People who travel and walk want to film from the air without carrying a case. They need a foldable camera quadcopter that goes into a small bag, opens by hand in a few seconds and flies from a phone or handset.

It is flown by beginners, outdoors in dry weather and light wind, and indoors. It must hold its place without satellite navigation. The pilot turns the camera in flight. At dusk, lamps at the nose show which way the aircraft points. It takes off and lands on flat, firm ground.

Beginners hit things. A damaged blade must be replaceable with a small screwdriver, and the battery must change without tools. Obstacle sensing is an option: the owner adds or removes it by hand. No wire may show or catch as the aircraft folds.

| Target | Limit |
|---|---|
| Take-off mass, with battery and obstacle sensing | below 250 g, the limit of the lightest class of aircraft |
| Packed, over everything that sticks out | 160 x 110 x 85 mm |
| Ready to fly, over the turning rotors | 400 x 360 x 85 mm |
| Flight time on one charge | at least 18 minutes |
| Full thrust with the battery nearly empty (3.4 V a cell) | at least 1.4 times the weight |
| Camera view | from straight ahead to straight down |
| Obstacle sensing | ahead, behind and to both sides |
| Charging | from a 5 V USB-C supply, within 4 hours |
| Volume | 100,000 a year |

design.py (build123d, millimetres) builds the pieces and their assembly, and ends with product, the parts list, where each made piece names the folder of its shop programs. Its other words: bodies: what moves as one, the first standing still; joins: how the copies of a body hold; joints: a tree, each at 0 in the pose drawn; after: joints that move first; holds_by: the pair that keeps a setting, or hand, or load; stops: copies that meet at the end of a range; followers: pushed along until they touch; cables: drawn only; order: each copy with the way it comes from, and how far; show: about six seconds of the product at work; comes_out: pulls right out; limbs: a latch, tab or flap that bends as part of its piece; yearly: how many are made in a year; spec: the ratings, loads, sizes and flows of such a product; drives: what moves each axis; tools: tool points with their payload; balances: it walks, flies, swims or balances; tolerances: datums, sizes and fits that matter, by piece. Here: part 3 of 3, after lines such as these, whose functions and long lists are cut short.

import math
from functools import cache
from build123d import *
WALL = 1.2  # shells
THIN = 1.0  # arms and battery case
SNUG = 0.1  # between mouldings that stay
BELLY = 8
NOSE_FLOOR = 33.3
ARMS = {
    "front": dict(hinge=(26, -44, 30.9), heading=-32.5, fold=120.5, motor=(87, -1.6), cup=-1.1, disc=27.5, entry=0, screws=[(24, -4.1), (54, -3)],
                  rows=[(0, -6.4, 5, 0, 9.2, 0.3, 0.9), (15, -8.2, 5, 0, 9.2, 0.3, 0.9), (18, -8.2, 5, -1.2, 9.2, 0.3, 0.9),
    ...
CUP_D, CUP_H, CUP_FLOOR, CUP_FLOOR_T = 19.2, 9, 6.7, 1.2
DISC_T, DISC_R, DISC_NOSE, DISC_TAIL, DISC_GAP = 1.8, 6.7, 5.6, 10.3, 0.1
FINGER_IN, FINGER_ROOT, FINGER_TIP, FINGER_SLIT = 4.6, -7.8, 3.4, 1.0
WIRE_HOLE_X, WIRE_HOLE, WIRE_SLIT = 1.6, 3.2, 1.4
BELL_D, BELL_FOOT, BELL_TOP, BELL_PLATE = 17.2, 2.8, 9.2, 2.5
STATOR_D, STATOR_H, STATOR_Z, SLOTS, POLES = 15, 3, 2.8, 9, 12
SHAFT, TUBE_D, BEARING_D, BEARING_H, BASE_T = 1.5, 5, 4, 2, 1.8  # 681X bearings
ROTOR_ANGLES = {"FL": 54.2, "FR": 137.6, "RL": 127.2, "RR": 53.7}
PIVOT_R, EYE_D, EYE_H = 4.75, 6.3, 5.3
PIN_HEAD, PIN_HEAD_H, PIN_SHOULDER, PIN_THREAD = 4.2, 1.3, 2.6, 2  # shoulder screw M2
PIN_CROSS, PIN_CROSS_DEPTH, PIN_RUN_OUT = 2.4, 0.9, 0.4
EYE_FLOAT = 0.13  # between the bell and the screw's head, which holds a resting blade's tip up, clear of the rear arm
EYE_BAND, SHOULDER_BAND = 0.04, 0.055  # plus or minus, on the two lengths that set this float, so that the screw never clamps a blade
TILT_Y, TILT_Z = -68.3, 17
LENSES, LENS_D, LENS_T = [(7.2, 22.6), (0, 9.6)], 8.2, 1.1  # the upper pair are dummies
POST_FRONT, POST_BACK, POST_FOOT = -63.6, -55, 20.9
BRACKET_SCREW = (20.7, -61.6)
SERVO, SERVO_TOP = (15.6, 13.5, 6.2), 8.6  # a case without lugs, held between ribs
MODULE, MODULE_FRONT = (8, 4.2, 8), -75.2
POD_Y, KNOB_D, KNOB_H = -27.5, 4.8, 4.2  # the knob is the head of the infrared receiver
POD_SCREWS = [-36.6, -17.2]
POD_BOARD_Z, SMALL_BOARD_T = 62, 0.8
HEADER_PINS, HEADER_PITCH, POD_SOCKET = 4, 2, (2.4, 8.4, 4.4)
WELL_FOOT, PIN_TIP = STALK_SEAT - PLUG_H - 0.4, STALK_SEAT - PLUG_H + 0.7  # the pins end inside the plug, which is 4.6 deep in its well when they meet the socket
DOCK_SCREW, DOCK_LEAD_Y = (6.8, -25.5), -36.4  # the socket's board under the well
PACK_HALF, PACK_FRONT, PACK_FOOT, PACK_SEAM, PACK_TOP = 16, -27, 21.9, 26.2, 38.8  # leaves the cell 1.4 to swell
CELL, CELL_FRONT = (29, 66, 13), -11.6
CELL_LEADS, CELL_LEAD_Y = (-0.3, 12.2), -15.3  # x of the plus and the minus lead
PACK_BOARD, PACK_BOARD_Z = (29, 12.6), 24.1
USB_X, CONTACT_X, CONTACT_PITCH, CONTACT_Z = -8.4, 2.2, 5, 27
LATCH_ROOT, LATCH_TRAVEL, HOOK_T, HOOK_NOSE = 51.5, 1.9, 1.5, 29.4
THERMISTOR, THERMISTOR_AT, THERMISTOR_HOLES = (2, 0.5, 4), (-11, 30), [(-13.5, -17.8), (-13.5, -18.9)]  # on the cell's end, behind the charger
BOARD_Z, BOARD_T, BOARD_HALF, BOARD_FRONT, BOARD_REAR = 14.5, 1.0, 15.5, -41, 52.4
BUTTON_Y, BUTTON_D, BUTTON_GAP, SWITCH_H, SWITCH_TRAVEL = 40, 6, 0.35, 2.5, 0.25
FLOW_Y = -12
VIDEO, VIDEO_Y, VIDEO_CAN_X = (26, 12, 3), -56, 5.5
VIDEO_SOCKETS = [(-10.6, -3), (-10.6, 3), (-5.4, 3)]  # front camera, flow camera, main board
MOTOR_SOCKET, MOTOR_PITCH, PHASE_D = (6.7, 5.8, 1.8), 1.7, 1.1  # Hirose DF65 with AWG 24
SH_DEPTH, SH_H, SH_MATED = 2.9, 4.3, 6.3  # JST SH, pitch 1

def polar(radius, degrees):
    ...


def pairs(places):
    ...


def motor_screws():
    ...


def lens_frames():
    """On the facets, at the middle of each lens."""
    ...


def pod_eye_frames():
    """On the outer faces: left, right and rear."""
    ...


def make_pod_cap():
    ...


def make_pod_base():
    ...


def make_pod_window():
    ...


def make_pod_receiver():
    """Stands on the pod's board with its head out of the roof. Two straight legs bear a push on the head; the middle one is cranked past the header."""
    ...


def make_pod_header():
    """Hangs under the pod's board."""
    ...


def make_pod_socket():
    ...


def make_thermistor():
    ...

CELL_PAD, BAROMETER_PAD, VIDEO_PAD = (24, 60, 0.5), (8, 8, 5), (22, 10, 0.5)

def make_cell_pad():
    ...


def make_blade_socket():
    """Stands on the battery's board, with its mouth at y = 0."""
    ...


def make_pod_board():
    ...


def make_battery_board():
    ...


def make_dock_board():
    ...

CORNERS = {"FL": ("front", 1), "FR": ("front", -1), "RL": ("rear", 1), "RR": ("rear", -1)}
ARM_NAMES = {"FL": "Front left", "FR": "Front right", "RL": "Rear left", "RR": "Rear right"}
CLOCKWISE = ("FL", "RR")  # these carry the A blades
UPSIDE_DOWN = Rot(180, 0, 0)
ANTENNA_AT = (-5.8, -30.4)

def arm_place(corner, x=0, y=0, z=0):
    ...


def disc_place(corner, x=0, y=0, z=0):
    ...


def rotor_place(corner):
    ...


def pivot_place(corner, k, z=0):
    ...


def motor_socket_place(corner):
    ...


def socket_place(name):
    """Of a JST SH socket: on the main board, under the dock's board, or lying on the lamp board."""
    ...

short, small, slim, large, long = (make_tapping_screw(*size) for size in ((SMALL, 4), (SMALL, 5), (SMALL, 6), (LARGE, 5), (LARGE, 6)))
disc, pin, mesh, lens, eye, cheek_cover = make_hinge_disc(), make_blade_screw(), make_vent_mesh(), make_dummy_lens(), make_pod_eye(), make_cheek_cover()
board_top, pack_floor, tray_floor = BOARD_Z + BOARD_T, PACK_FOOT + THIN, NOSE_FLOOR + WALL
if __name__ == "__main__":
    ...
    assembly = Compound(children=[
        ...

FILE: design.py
        Pos(0, CELL_FRONT + CELL[1] / 2, pack_floor) * make_cell_pad(),  # Cell pad-1
        Pos(THERMISTOR_AT[0], CELL_FRONT, THERMISTOR_AT[1]) * make_thermistor(),  # Thermistor-1
        Pos(0, 0, PACK_BOARD_Z) * make_battery_board(),  # Battery board-1
        Pos(CONTACT_X, PACK_FRONT + THIN + 0.3, PACK_BOARD_Z + SMALL_BOARD_T) * make_blade_socket(),  # Blade socket-1
        Pos() * make_pod_base(),  # Pod base-1
        Pos() * make_pod_cap(),  # Pod cap-1
        Pos() * make_pod_window(),  # Pod window-1
        *[frame * eye for frame in pod_eye_frames()],  # Pod eye
        Pos(0, POD_Y, POD_BOARD_Z + SMALL_BOARD_T) * make_pod_receiver(),  # Pod receiver-1
        Pos(0, 0, POD_BOARD_Z) * make_pod_board(),  # Pod board-1
        Pos(0, POD_Y, POD_BOARD_Z) * make_pod_header(),  # Pod header-1
        Pos(0, POD_Y, WELL_FOOT + POD_SOCKET[2]) * make_pod_socket(),  # Pod socket-1
        Pos(0, 0, WELL_FOOT - SMALL_BOARD_T) * make_dock_board(),  # Dock board-1
        *[Pos(x, y, WELL_FOOT - SMALL_BOARD_T) * UPSIDE_DOWN * short for x, y in pairs([DOCK_SCREW])],  # Dock screw
        *[Pos(0, y, POD_BOARD_Z - 1.2) * UPSIDE_DOWN * small for y in POD_SCREWS],  # Pod screw
    ])


# The product

GREY, BLACK, INFRARED, TEAL = "#bfc0c2 plastic", "#1d1d1f plastic", "#08080a plastic", "#3f7f78 plastic"
MOTOR = "brushless outrunner motor 1503, 3500 rpm/V, 0.125 ohm, 3.7 V 4 A"
SERVO_NAME = "micro servo 1.7 g, 3.7 V, 15 mN m"
SWITCH = "tactile switch 4.2 x 3.2 x 2.5, 12 V 50 mA"
CAMERA = "camera module 8 x 8, 640 x 480, 3.3 V 0.2 W"
UP, DOWN, AHEAD, ASTERN = [0, 0, 1], [0, 0, -1], [0, -1, 0], [0, 1, 0]


def made(name, material, finish, **more):
    return {name: {"folder": name.lower().replace(" ", "_"), "material": material, "finish": finish, **more}}


def bought(name, what, material, finish, grams, **more):
    return {name: {"bought": what, "material": material, "finish": finish, "grams": grams, **more}}


def copies(name, count, group=0):
    return [f"{name}-{group * count + k + 1}" for k in range(count)]


def xyz(place):
    return [round(v, 3) for v in (place.position if isinstance(place, Location) else place)]


def tapped(d, pitch, places, z0, z1):
    return [{"male": False, "d": d, "pitch": pitch, "from": [x, y, z0], "to": [x, y, z1]} for x, y in places]


def blades_of(corner):
    kind = [c for c in CORNERS if (c in CLOCKWISE) == (corner in CLOCKWISE)]
    return copies("Blade A" if corner in CLOCKWISE else "Blade B", 2, kind.index(corner))


def stowed(corner):
    """Rotor turned square to its arm, both blades laid back toward the hinge."""
    end, side = CORNERS[corner]
    heading = ARMS[end]["heading"] if side > 0 else 180 - ARMS[end]["heading"]
    turn = (heading + 90 - ROTOR_ANGLES[corner] + 180) % 360 - 180
    out = side * STOW_LEAN[end]
    return {f"{corner} rotor": round(turn + out, 1), f"{corner} blade 1": 90, f"{corner} blade 2": -90}


def folded(corner):
    end, side = CORNERS[corner]
    return {f"{corner} fold": side * ARMS[end]["fold"]}


def lead(d, colour, *stops):
    """A cable through (body, point) stops, heading from each stop's neighbour to the next."""
    points = [Vector(xyz(point)) for _, point in stops]
    legs = [(b - a).normalized() for a, b in zip(points, points[1:])]
    ways = [(a + b).normalized() for a, b in zip([legs[0], *legs], [*legs, legs[-1]])]
    return {"d": d, "finish": f"{colour} rubber", "through": [[body, xyz(p), xyz(way)] for (body, _), p, way in zip(stops, points, ways)]}


def strands(points, beside, bunched):
    """Three wires along a centre line: side by side, starting in the direction beside, and in a bunch at the points that are listed."""
    wires = [[], [], []]
    for before, point, after in zip([points[0], *points], points, [*points[1:], points[-1]]):
        way = (after - before).normalized()
        if abs(way.Z) < 0.9:
            level = Vector(way.Y, -way.X).normalized()
            beside = level * math.copysign(1, level.dot(beside))
        for k, wire in zip((-1, 0, 1), wires):
            u, v = polar(0.6 * PHASE_D, 90 - 120 * k) if point in bunched else (k * PHASE_D, 0)
            wire.append(point + beside * u + beside.cross(way) * v)
    return wires


def phase_leads(corner):
    """From the winding down through the cup, along the arm, up through the hinge and to the plug on the main board."""
    end, side = CORNERS[corner]
    arm = ARMS[end]
    (mx, my), floor = arm["motor"], arm["cup"] + CUP_FLOOR
    in_arm = [(mx - 5.7, my - 0.9, floor + STATOR_Z - 0.6), (mx - 5.8, my - 0.9, floor + 0.4), (mx - 6.6, my - 0.7, floor - 1.5), (mx - 9.4, my - 0.3, floor - (2.3 if end == "front" else 2))]
    if end == "front":
        in_arm += [(68, -0.8, 3.5), (54, 0.7, 3.8), (39, 1, 4), (24, 1, 4), (15, 0, 3.2), (9, 0, 2.4), (5.6, 0, 2.1)]
        on = [(18.6, -44.4, 42.3), (14.6, -42.6, 41.4), (12.4, -40.6, 37.5), (13.6, -36.6, 30), (13, -33.6, 23), (11.2, -31.6, 19.2)]
    else:
        in_arm += [(72, 4.2, 2.4), (60, 2.9, 2.4), (45, 2.6, 2.4), (31, 2.7, 2.4), (20, 4.2, 3), (12, 4.8, 2.8), (7.6, 4.1, 2.4), (4.8, 2.8, 2.1)]
        on = [(20.6, 47.4, 20.8), (17.8, 48.9, 19.9), (14.4, 49.6, 19.7), (11.4, 48.6, 18)]
    hinge = [disc_place(corner, *p).position for p in ((*polar(2.6, arm["entry"] + arm["heading"] - arm["disc"]), -4.8), (WIRE_HOLE_X, 0, -3), (WIRE_HOLE_X, 0, 1.2), (0.7, 0, 3.3), (-1.7, 0, 4))]
    centre = [*(arm_place(corner, *p).position for p in in_arm), *hinge, *(Vector(side * x, y, z) for x, y, z in on)]
    socket, height = motor_socket_place(corner), MOTOR_SOCKET[2] - PHASE_D / 2
    wires = sorted(strands(centre, arm_place(corner).y_axis.direction, centre[4:len(in_arm) - 1] + hinge[:3]), key=lambda wire: socket.x_axis.direction.dot(wire[-1]))
    return [lead(PHASE_D, colour, *((f"{corner} arm" if n < len(in_arm) else "frame", p) for n, p in enumerate(wire)),
                 *on_frame(*(socket * Pos(k * MOTOR_PITCH, y, height) for y in (-5.4, 0.5 - MOTOR_SOCKET[1] / 2))))
            for k, colour, wire in zip((-1, 0, 1), ("red", "black", "yellow"), wires)]


def plug_top(name, rise=0):
    return socket_place(name) * Pos(0, 0, SH_MATED + rise)


def video_socket(k, rise=0):
    x, y = VIDEO_SOCKETS[k]
    return x, VIDEO_Y + y, NOSE_FLOOR + WALL + VIDEO_PAD[2] + 1.6 + rise


def out_of_the_head(e):
    """Through the right trunnion and cheek into the nose; e keeps two leads apart."""
    x = -BRACKET_SCREW[0]
    return [("camera", (-11, TILT_Y + 0.3, TILT_Z + e)), *(("frame", p) for p in ((-17, TILT_Y + 0.3, TILT_Z + e), (x + e + 0.2, TILT_Y + 2.2, TILT_Z + 1.2 + e / 2), (x + e, -64.4, 22), (x + e, -61.8, 23.2), (x + e, -58.2, 26.5),
                                                                                 (x + e, POST_BACK - 2.4, 31), (x + e, POST_BACK - 2.4, 35.5)))]


def on_frame(*points):
    return [("frame", p) for p in points]


STOW_LEAN = {"front": 5, "rear": -6}
FOLDED_ON = {"front": "Upper shell-1", "rear": "Lower shell-1"}  # the front leg meets the tail bulge, the rear cup the chin
BLADE_SWING = (-127, 121)  # free until a blade meets the other's eye; the rotor's spin pulls it straight
joints, bodies, stops, limbs, followers, drives, joins, steps = [], {"frame": ["Lower shell-1"]}, [], [], [], [], [], []
for n, (corner, (end, side)) in enumerate(CORNERS.items()):
    arm_copy, cover_copy, disc_copy, bell_copy = f"{ARM_NAMES[corner]} arm-1", f"{ARM_NAMES[corner]} cover-1", f"Hinge disc-{n + 1}", f"Motor bell-{n + 1}"
    fixed = [f"Motor base-{n + 1}", f"Motor stator-{n + 1}", *copies("Motor bearing", 2, n)]
    bodies[f"{corner} arm"] = [arm_copy, cover_copy, *fixed, *copies("Motor screw", 3, n), *copies("Cover screw", 3, n)]
    bodies[f"{corner} rotor"] = [bell_copy, *copies("Blade screw", 2, n)]
    behind = "R" + corner[1]
    first = {**stowed(corner), **({**stowed(behind), **folded(behind)} if end == "front" else {})}
    joints += [{"name": f"{corner} fold", "type": "hinge", "on": "frame", "moves": f"{corner} arm", "at": xyz(arm_place(corner)), "axis": UP,
                "range": sorted([0, *folded(corner).values()]), "after": first, "holds_by": [disc_copy, arm_copy]},  # a detent at both ends: 4 N/mm a finger, 35 mN m to leave it and 70 at most
               {"name": f"{corner} rotor", "type": "hinge", "on": f"{corner} arm", "moves": f"{corner} rotor", "at": xyz(rotor_place(corner)), "axis": UP}]
    stops += [{"joint": f"{corner} fold", "at": at, "between": [arm_copy, shell]} for at, shell in ((0, "Lower shell-1"), (side * ARMS[end]["fold"], FOLDED_ON[end]))]
    joins += [*([screw, bell_copy, "glue"] for screw in copies("Blade screw", 2, n)), *([screw, fixed[0], "glue"] for screw in copies("Motor screw", 3, n))]
    # Hover takes 6,600 rpm and 5 mN m. One motor's circuit has 0.33 ohm: winding 0.125, leads and plug 0.04, bridge 0.055, and 4 x 0.027 of cell, fuse, blades and switches.
    # Full throttle gives 8,850 rpm, 3.6 A and 1.8 times the weight at 3.7 V, and 1.55 times at 3.4 V. An ampere gives 2.7 mN m.
    drives.append({"joint": f"{corner} rotor", "by": [fixed[1], bell_copy], "rated": 0.0075, "peak": 0.010, "speed": 53000})
    swing = [angle * (1 if corner in CLOCKWISE else -1) for angle in BLADE_SWING]
    for k, blade in enumerate(blades_of(corner)):
        bodies[f"{corner} blade {k + 1}"] = [blade]
        joints.append({"name": f"{corner} blade {k + 1}", "type": "hinge", "on": f"{corner} rotor", "moves": f"{corner} blade {k + 1}", "at": xyz(pivot_place(corner, k)), "axis": UP,
                       "range": sorted(swing)})
        stops += [{"joint": f"{corner} blade {k + 1}", "at": angle, "between": [blade, blades_of(corner)[1 - k]]} for angle in swing]
    for way, hand in ((1, "a"), (-1, "b")):
        name = f"{corner} detent {hand}"
        limbs.append({"name": name, "of": disc_copy, "box": [[FINGER_ROOT + 0.5, min(way * 4.3, way * 8), -1.5], [5, max(way * 4.3, way * 8), 2.5]],
                      "at": xyz(disc_place(corner) * Pos(FINGER_ROOT + 0.5, way * (FINGER_IN + DISC_R) / 2, DISC_T / 2)), "axis": xyz(-disc_place(corner).y_axis.direction), "range": [0, 5.8]})
        followers.append({"joint": name, "between": [name, arm_copy], "toward": -1})
    steps += [{"group": f"{corner} arm", "steps": [{"put": [arm_copy]}, {"put": [*fixed, bell_copy], "from": UP, "travel": 15}, {"put": copies("Motor screw", 3, n), "from": DOWN, "travel": 40},
                                                   {"put": [cover_copy], "from": DOWN, "travel": 40}, {"put": copies("Cover screw", 3, n), "from": DOWN, "travel": 10}]},
              {"put": [f"@{corner} arm"], "from": UP, "travel": 20}, {"put": [disc_copy], "from": UP, "travel": 25}, {"put": copies("Disc screw", 3, n), "from": UP, "travel": 25}]

PACK = ["Battery tray-1", "Battery lid-1", "Cell-1", "Cell pad-1", "Thermistor-1", "Battery board-1", "Blade socket-1"]
LENS_COPIES = [*copies("Dummy lens", 2), "Lens window-1"]
LATCH_PRESSED = round(math.degrees(LATCH_TRAVEL / (LATCH_ROOT - HOOK_NOSE)), 1)
MAIN_SOCKETS = [*copies("Motor socket", 4), *copies("Four-way socket", 2), "Three-way socket-1", "Two-way socket-1"]
MATED = [*((socket.replace("socket", "plug"), socket) for socket in [*MAIN_SOCKETS, "Four-way socket-3"]), ("Two-way plug-2", "Lamp socket-1")]
ALL_STOWED = {k: v for c in CORNERS for k, v in stowed(c).items()}
UNDER_HEAD = (PIN_SHOULDER + PIN_HEAD) / 4  # the radius at which a blade's eye and its screw are gauged
SPIN = {f"{c} rotor": -1 if c in CLOCKWISE else 1 for c in CORNERS}

product = {
    "name": "Folding camera quadcopter",
    "yearly": 100000,
    "pieces": {
        **made("Lower shell", "ABS", GREY), **made("Upper shell", "ABS", GREY), **made("Nose panel", "ABS", "#0c0c0e plastic"),
        **made("Left lamp lens", "PC", "white plastic"), **made("Right lamp lens", "PC", "white plastic"),
        **made("Vent mesh", "stainless steel 304", "stainless steel"), **made("Power button", "ABS", GREY),
        **{k: v for name in ARM_NAMES.values() for kind in ("arm", "cover") for k, v in made(f"{name} {kind}", "ABS", GREY).items()},
        **made("Hinge disc", "acetal (POM)", GREY),
        **made("Blade A", "PA6", "#3e3e40 plastic"), **made("Blade B", "PA6", "#3e3e40 plastic"),
        **made("Blade screw", "cold-heading steel C10C", "nickel", threads=[{"male": True, "d": PIN_THREAD, "pitch": 0.4, "from": [0, 0, -PIN_RUN_OUT], "to": [0, 0, -BELL_PLATE]}]),
        **made("Camera bracket", "ABS", BLACK), **made("Cheek cover", "ABS", BLACK), **made("Lead filler", "ABS", BLACK), **made("Camera face", "ABS", BLACK), **made("Camera back", "ABS", BLACK),
        **made("Dummy lens", "acrylic", TEAL), **made("Lens window", "acrylic", TEAL),  # the window is clear, and teal only in its sheen
        **made("Pod base", "ABS", "#333335 plastic"), **made("Pod cap", "ABS", "#333335 plastic"),
        **made("Pod window", "PC", INFRARED), **made("Pod eye", "PC", INFRARED),
        **made("Battery tray", "ABS", GREY), **made("Battery lid", "ABS", GREY), **made("Battery deck", "ABS", GREY),
        **made("Cell pad", "foam", "black foam"), **made("Barometer pad", "foam", "black foam"), **made("Video pad", "foam", "black foam"),

        **made("Main board", "FR4", "green"), **made("Battery board", "FR4", "green"), **made("Pod board", "FR4", "green"), **made("Lamp board", "FR4", "green"), **made("Dock board", "FR4", "green"),
        **bought("Motor base", MOTOR, "aluminium", "aluminium", 0.5, threads=tapped(1.6, 0.35, motor_screws(), 0, BASE_T)),
        **bought("Motor stator", MOTOR, "copper", "copper", 4.2),
        **bought("Motor bearing", MOTOR, "steel", "steel", 0.15),
        **bought("Motor bell", MOTOR, "steel", "chrome", 3.6, threads=tapped(PIN_THREAD, 0.4, pairs([(PIVOT_R, 0)]), BELL_TOP - PIN_RUN_OUT - 0.05, BELL_TOP - BELL_PLATE)),
        **bought("Tilt servo", SERVO_NAME, "plastic", "black plastic", 1.6), **bought("Servo output", SERVO_NAME, "plastic", "white plastic", 0.15),
        **bought("Front camera", CAMERA, "plastic", "black plastic", 0.6), **bought("Flow camera", CAMERA, "plastic", "black plastic", 0.6),
        **bought("Video module", "Wi-Fi video module 5 GHz with two camera inputs and temperature sensor, 3.7 V 1 W", "FR4", "tin", 2.5),
        **bought("Heat sink", "heat sink 14 x 14 x 6 with thermal tape", "aluminium", "aluminium", 1.6),
        **bought("Cell", "lithium polymer cell 132966, 3.7 V 3000 mAh 10C", "aluminium", "aluminium", 52),
        **bought("Thermistor", "film thermistor NTC 100k, B 4100, with leads", "plastic", "orange plastic", 0.01),
        **bought("Board thermistor", "chip thermistor NTC 100k, B 4100, 1.6 x 0.8", "plastic", "black plastic", 0.01),
        **bought("Blade plug", "battery blade plug, 2 poles, pitch 5, 20 A, and a signal pole between them", "plastic", "black plastic", 1.2),
        **bought("Blade socket", "battery blade socket, 2 poles, pitch 5, 20 A, and a signal pole between them", "plastic", "black plastic", 0.8),
        **bought("Power switch", SWITCH, "plastic", "steel", 0.06), **bought("Switch stem", SWITCH, "plastic", "black plastic", 0.01),
        **bought("Pod header", "pin header 1 x 4, pitch 2, long pins, 1 A", "brass", "gold", 0.2),
        **bought("Pod socket", "socket strip 1 x 4, pitch 2, 1 A", "plastic", "black plastic", 0.2),
        **bought("Pod receiver", "infrared receiver 38 kHz, 3.3 V, round wide-angle head 4.8", "plastic", INFRARED, 0.2),
        **bought("Motor socket", "Hirose DF65-3P-1.7V header, 3 poles, 4 A", "plastic", "white plastic", 0.08),
        **bought("Motor plug", "Hirose DF65-3S-1.7C crimp plug on AWG 24, 3 poles, 4 A", "plastic", "black plastic", 0.08),
        **{k: v for poles, word in ((2, "Two"), (3, "Three"), (4, "Four")) for kind, what in (("socket", f"BM0{poles}B-SRSS upright header"), ("plug", f"SHR-0{poles}V-S crimp plug"))
           for k, v in bought(f"{word}-way {kind}", f"JST {what}, 1 A", "plastic", "white plastic", 0.02 * poles).items()},
        **bought("Lamp socket", "JST SM02B-SRSS side-entry header, 1 A", "plastic", "white plastic", 0.04),
        **bought("Motor screw", "flanged pan head screw M1.6 x 3, head 4.2, with dry locking patch", "steel", "zinc steel", 0.1,  # 0.04 N m make 11 MPa under its head
                 threads=[{"male": True, "d": 1.6, "pitch": 0.35, "from": [0, 0, 0], "to": [0, 0, -3]}]),
        **{name: {"bought": "TAPPING 1.7x6"} for name in ("Shell screw", "Deck screw")}, **{name: {"bought": "TAPPING 1.7x5"} for name in ("Bracket screw", "Board screw")},
        **{name: {"bought": "TAPPING 1.4x5"} for name in ("Camera screw", "Pod screw")}, "Disc screw": {"bought": "TAPPING 1.4x6"},
        **{name: {"bought": "TAPPING 1.4x4"} for name in ("Cover screw", "Lamp screw", "Dock screw")},
    },
    "bodies": {**bodies, "camera": ["Camera face-1", "Camera back-1", *LENS_COPIES, *copies("Camera screw", 2), "Tilt servo-1", "Front camera-1"],
               "battery": PACK, "button": ["Power button-1"], "switch": ["Switch stem-1"]},
    "joins": [*joins, ["Nose panel-1", "Upper shell-1", "glue"], *([mesh, "Upper shell-1", "glue"] for mesh in copies("Vent mesh", 2)),
              *([lens, "Camera face-1", "glue"] for lens in LENS_COPIES), ["Front camera-1", "Camera face-1", "glue"], ["Flow camera-1", "Lower shell-1", "glue"],
              *([cover, "Camera bracket-1", "glue"] for cover in copies("Cheek cover", 2)), ["Lead filler-1", "Camera bracket-1", "glue"],
              ["Video pad-1", "Lower shell-1", "glue"], ["Video module-1", "Video pad-1", "glue"], ["Heat sink-1", "Video module-1", "glue"], ["Barometer pad-1", "Battery deck-1", "glue"],
              *([socket, "Main board-1", "solder"] for socket in MAIN_SOCKETS), ["Lamp socket-1", "Lamp board-1", "solder"],
              ["Four-way socket-3", "Dock board-1", "solder"], ["Pod socket-1", "Dock board-1", "solder"], ["Pod receiver-1", "Pod board-1", "solder"],
              *([plug, socket, "press"] for plug, socket in MATED),  # their friction locks
              ["Blade plug-1", "Main board-1", "solder"], ["Board thermistor-1", "Main board-1", "solder"], ["Power switch-1", "Main board-1", "solder"], ["Blade socket-1", "Battery board-1", "solder"], ["Pod header-1", "Pod board-1", "solder"],
              ["Battery lid-1", "Battery tray-1", "weld"],  # ultrasonic
              ["Cell pad-1", "Battery tray-1", "glue"], ["Cell-1", "Cell pad-1", "glue"], ["Thermistor-1", "Cell-1", "glue"],
              *([eye, "Pod cap-1", "glue"] for eye in copies("Pod eye", 3)), ["Pod base-1", "Upper shell-1", "snap"],
              ["Pod header-1", "Pod socket-1", "press"]],  # the socket's four spring contacts grip the pins, and the pod pulls off by hand
    "joints": [*joints,
               {"name": "tilt", "type": "hinge", "on": "frame", "moves": "camera", "at": [0, TILT_Y, TILT_Z], "axis": [1, 0, 0], "range": [0, 90]},
               {"name": "battery", "type": "slide", "on": "frame", "moves": "battery", "at": [0, 0, PACK_SEAM], "axis": ASTERN, "range": [0, 92], "comes_out": True,
                "after": {"latch": LATCH_PRESSED}, "holds_by": ["latch", "Upper shell-1"]},
               {"name": "button", "type": "slide", "on": "frame", "moves": "button", "at": [0, BUTTON_Y, BELLY], "axis": UP, "range": [0, BUTTON_GAP + SWITCH_TRAVEL]},
               {"name": "switch", "type": "slide", "on": "frame", "moves": "switch", "at": [0, BUTTON_Y, BOARD_Z], "axis": UP, "range": [0, SWITCH_TRAVEL]}],
    "stops": [*stops, {"joint": "battery", "at": 0, "between": ["Battery tray-1", "Battery deck-1"]},
              {"joint": "button", "at": 0, "between": ["Power button-1", "Lower shell-1"]}, {"joint": "button", "at": BUTTON_GAP + SWITCH_TRAVEL, "between": ["Power button-1", "Switch stem-1"]},
              {"joint": "switch", "at": SWITCH_TRAVEL, "between": ["Switch stem-1", "Power switch-1"]}, {"joint": "latch", "at": LATCH_PRESSED, "between": ["latch", "Battery lid-1"]}],
    "limbs": [*limbs, {"name": "latch", "of": "Battery lid-1", "box": [[-6, 25, PACK_TOP + 0.5], [6, 60, 55]], "at": [0, LATCH_ROOT, PACK_TOP + 0.5], "axis": [1, 0, 0], "range": [0, LATCH_PRESSED]}],
    "followers": [*followers, {"joint": "switch", "between": ["Switch stem-1", "Power button-1"], "toward": -1}],
    "drives": [*drives, {"joint": "tilt", "by": ["Tilt servo-1", "Servo output-1"], "rated": 0.005, "peak": 0.015, "speed": 60}],
    "tools": [{"on": "Camera face-1", "at": xyz(lens_frames()[2]), "payload_kg": 0}],
    "balances": True,  # it flies
    # PACK 3.7 V, 7 A in hover, 16 A at full throttle (18 A from a full cell) and 30 A for a tenth of a second while the rotors speed up:
    #   cell, 25 A fuse and protection switches (43 A) on the battery board, blade contacts, main board. There it feeds only
    #   the main switch, the regulator and their on/off chip. The power button toggles that chip, whatever the firmware does, and so cuts the drives and all else; off, 8 microamperes flow.
    # VBAT 3.7 V, 16 A: behind the main switch. Four three-phase bridges, 4 A each, and from each its motor by three leads of AWG 24 and a keyed 4 A plug, which passes
    #   the cup's window and the arm's bore; servo (3 cores), video module (4 cores), lamps (2 cores). Both cameras take their supply from the video module by their own leads.
    #   A bridge's controller stops a motor that stalls, and resistors hold every gate off while it starts.
    # Heat: the flight controller reads the cell's thermistor through the plug's middle contact, which a resistor in the pack guards against a short, the main board's own thermistor,
    #   and the video module's sensor over its data cores. Past a limit, or without a reading, it lands and then has the on/off chip switch off.
    # 3V3, 0.3 A: from the regulator. Flight controller, bridge controllers, inertial sensor, barometer, receiver, and the pod (4 cores, pin for pin, to the dock's board).
    # USB 5 V, 0.9 A: charges the pack at 1 A while it is out. The switching charger and its lamp are on the battery board, and its thermistor on the cell.
    "cables": [
        *(wire for c in CORNERS for wire in phase_leads(c)),
        lead(1.1, "orange", ("camera", (SERVO_TOP - SERVO[0], TILT_Y + 0.3, TILT_Z + 0.7)), *out_of_the_head(0.7),
             *on_frame((-18.6, -57, 38.6), (-15.4, -54.4, 39.6), (-12.6, -48, 38), (-12, -44.6, 33), (-11.2, -40.4, 28.5), plug_top("servo", 2.5), plug_top("servo"))),
        lead(1.1, "black", ("camera", (-2, MODULE_FRONT + MODULE[1], LENSES[1][1])), ("camera", (-3.6, -68.4, 10.2)), ("camera", (-7.6, -67.8, 13.4)), *out_of_the_head(-0.7),
             *on_frame((-20.4, -58.6, 39), (-16.6, -59, 41.4), (-12.4, -59, 40.8), video_socket(0, 1.8), video_socket(0))),
        lead(1.1, "black", *on_frame(video_socket(1), video_socket(1, 1.8), (-11.2, -50.6, 40.8), (-13.2, -47.2, 39.6), (-14.2, -45.6, 34), (-13.4, -44.4, 18), (-10, -40, 12), (-4, -26, 11.4),
                                     (0, FLOW_Y - 8, 12.6), (0, FLOW_Y - MODULE[2] / 2, 12.7))),
        lead(1.4, "red", *on_frame(video_socket(2), video_socket(2, 1.8), (-4.8, -50, 41.4), (-4, -45, 39.6), (-3.7, -40, 32), plug_top("video", 3.5), plug_top("video"))),
        lead(1.0, "white", *on_frame(plug_top("lamp board"), plug_top("lamp board", 2), (-3.4, -56, 42.6), (-2.4, -48.4, 43.6), (1.6, -44, 43), (7.4, -40, 36), (10.4, -38.6, 29), plug_top("lamps", 2.5), plug_top("lamps"))),
        lead(1.4, "blue", *on_frame(plug_top("dock"), plug_top("dock", 2), (0.6, -39.6, 33.6), (1.4, -44, 31), (2, -46.6, 26.4), (1.4, -44.6, 22.4), (-0.4, -41.6, 24.6), (0.2, -38, 29.4), (2.6, -36, 31), (4.6, -37.2, 28),
                                    plug_top("pod", 2.5), plug_top("pod"))),  # its loop lets the upper shell lift off
        lead(0.8, "grey", *on_frame((13, VIDEO_Y - 4, 35.5), (15.6, VIDEO_Y - 5, 37), (16, -63, 41), (10, -70, 43.4), (-10, -70, 43.4))),  # Wi-Fi aerial
        lead(0.6, "white", *on_frame((*ANTENNA_AT, BOARD_Z + BOARD_T), (*ANTENNA_AT, 25), (ANTENNA_AT[0] - 1, -32, 36), (ANTENNA_AT[0] - 2, -36, 43.5))),  # 2.4 GHz aerial
        *(lead(2.0, colour, *(("battery", (x, y, z)) for y, z in ((CELL_FRONT, 34), (CELL_FRONT - 1.8, 32.8), (CELL_LEAD_Y, 28.6), (CELL_LEAD_Y, PACK_BOARD_Z + SMALL_BOARD_T))))
          for x, colour in zip(CELL_LEADS, ("red", "black"))),  # AWG 18
        *(lead(0.4, "orange", *(("battery", p) for p in ((THERMISTOR_AT[0] + e, CELL_FRONT - THERMISTOR[1] / 2, THERMISTOR_AT[1] + THERMISTOR[2] / 2), (THERMISTOR_AT[0] + e, CELL_FRONT - 1.6, 33.4),
                                                         (x + 1, y + 1.6, 31.6), (x, y, 27.5), (x, y, PACK_BOARD_Z + SMALL_BOARD_T)))) for e, (x, y) in zip((-0.5, 0.5), THERMISTOR_HOLES)),
    ],
    "order": [
        {"put": ["Lower shell-1"]},
        {"put": ["Power button-1", "Flow camera-1", "Video pad-1"], "from": UP, "travel": 40},
        {"group": "lamp board", "steps": [{"put": ["Lamp board-1"]}, {"put": ["Lamp socket-1"], "from": UP, "travel": 10}, {"put": ["Two-way plug-2"], "from": ASTERN, "travel": 10}]},
        {"put": ["Video module-1"], "from": UP, "travel": 15}, {"put": ["Heat sink-1"], "from": UP, "travel": 15},
        {"put": ["@lamp board"], "from": UP, "travel": 15}, {"put": copies("Lamp screw", 2), "from": UP, "travel": 15},
        {"put": ["Left lamp lens-1", "Right lamp lens-1"], "from": UP, "travel": 15},
        {"group": "main board", "steps": [{"put": ["Main board-1"]}, {"put": ["Blade plug-1", "Board thermistor-1", *MAIN_SOCKETS], "from": UP, "travel": 10}, {"put": ["Power switch-1", "Switch stem-1"], "from": DOWN, "travel": 10}]},
        {"put": ["@main board"], "from": UP, "travel": 40}, {"put": copies("Board screw", 2), "from": UP, "travel": 30},
        *steps,
        {"put": copies("Motor plug", 4), "from": UP, "travel": 30},
        {"group": "deck", "steps": [{"put": ["Battery deck-1"]}, {"put": ["Barometer pad-1"], "from": DOWN, "travel": 10}]},
        {"put": ["@deck"], "from": UP, "travel": 40}, {"put": copies("Deck screw", 4), "from": UP, "travel": 30},
        {"group": "camera face", "steps": [{"put": ["Camera face-1"]}, *({"put": [lens], "from": xyz(frame.z_axis.direction), "travel": 8} for lens, frame in zip(LENS_COPIES, lens_frames())),
                                           {"put": ["Front camera-1"], "from": ASTERN, "travel": 15}]},
        {"group": "camera", "steps": [{"put": ["Camera bracket-1"]}, {"put": ["Tilt servo-1", "Servo output-1"], "from": ASTERN, "travel": 25}, {"put": ["@camera face"], "from": AHEAD, "travel": 20},
                                      {"put": ["Lead filler-1"], "from": ASTERN, "travel": 25},
                                      {"put": ["Camera back-1"], "from": ASTERN, "travel": 25}, {"put": [*copies("Camera screw", 2), *copies("Cheek cover", 2)], "from": ASTERN, "travel": 25}]},
        {"put": ["@camera"], "from": DOWN, "travel": 35}, {"put": copies("Bracket screw", 2), "from": UP, "travel": 15},
        {"put": [*copies("Four-way plug", 2), "Three-way plug-1", "Two-way plug-1"], "from": UP, "travel": 30},
        {"group": "dock board", "steps": [{"put": ["Dock board-1"]}, {"put": ["Pod socket-1"], "from": UP, "travel": 10}, {"put": ["Four-way socket-3"], "from": DOWN, "travel": 10}]},
        {"group": "top", "steps": [{"put": ["Upper shell-1"]}, {"put": ["Nose panel-1"], "from": UP, "travel": 15},
                                   {"put": ["@dock board"], "from": DOWN, "travel": 35}, {"put": [*copies("Dock screw", 2), "Four-way plug-3"], "from": DOWN, "travel": 30},
                                   {"put": ["Vent mesh-1"], "from": [1, 0, 0], "travel": 15}, {"put": ["Vent mesh-2"], "from": [-1, 0, 0], "travel": 15}]},
        {"put": ["@top"], "from": UP, "travel": 45}, {"put": copies("Shell screw", 8), "from": DOWN, "travel": 40},
        {"group": "pod board", "steps": [{"put": ["Pod board-1"]}, {"put": ["Pod header-1"], "from": DOWN, "travel": 10}, {"put": ["Pod receiver-1"], "from": UP, "travel": 10}]},
        {"group": "pod", "steps": [{"put": ["Pod cap-1"]}, *({"put": [eye], "from": xyz(frame.z_axis.direction), "travel": 6} for eye, frame in zip(copies("Pod eye", 3), pod_eye_frames())),
                                   {"put": ["Pod window-1"], "from": DOWN, "travel": 20}, {"put": ["@pod board"], "from": DOWN, "travel": 15},
                                   {"put": ["Pod base-1"], "from": DOWN, "travel": 20}, {"put": copies("Pod screw", 2), "from": DOWN, "travel": 15}]},
        {"put": ["@pod"], "from": UP, "travel": 15},
        {"put": [*copies("Blade A", 4), *copies("Blade B", 4)], "from": UP, "travel": 15}, {"put": copies("Blade screw", 8), "from": UP, "travel": 15},
        {"group": "battery board", "steps": [{"put": ["Battery board-1"]}, {"put": ["Blade socket-1"], "from": UP, "travel": 10}]},
        {"group": "pack", "steps": [{"put": ["Battery tray-1"]}, {"put": ["@battery board"], "from": UP, "travel": 15}, {"put": ["Cell pad-1"], "from": UP, "travel": 15},
                                    {"put": ["Cell-1"], "from": UP, "travel": 15}, {"put": ["Thermistor-1"], "from": UP, "travel": 10}, {"put": ["Battery lid-1"], "from": UP, "travel": 20}]},
        {"put": ["@pack"], "from": ASTERN, "travel": 95},
    ],
    "show": [
        {"move": {**{k: 1080 * v for k, v in SPIN.items()}, "tilt": 90}, "seconds": 1.5, "steady": True},
        {"move": {**{k: 2160 * v for k, v in SPIN.items()}, "tilt": 0}, "seconds": 1.5, "steady": True},
        {"move": {k: v + 2160 * SPIN.get(k, 0) for k, v in ALL_STOWED.items()}, "seconds": 1},
        {"move": {**folded("RL"), **folded("RR")}, "seconds": 1},
        {"move": {**folded("FL"), **folded("FR")}, "seconds": 1},
    ],
    "tolerances": {**{blade: {"datums": [[-UNDER_HEAD, 0, -EYE_H]], "features": [{"at": [-UNDER_HEAD, 0, SNUG - PIN_HEAD_H - EYE_FLOAT], "place": EYE_BAND}]} for blade in ("Blade A", "Blade B")},
                   "Blade screw": {"datums": [[UNDER_HEAD, 0, EYE_H + SNUG - PIN_HEAD_H]], "features": [{"at": [(PIN_THREAD + PIN_SHOULDER) / 4, 0, 0], "place": SHOULDER_BAND}]}},
    "spec": {"grams": 208, "size": [None, None, 75], "volts": 3.7, "watts": 33, "run_hours": 0.3},
}
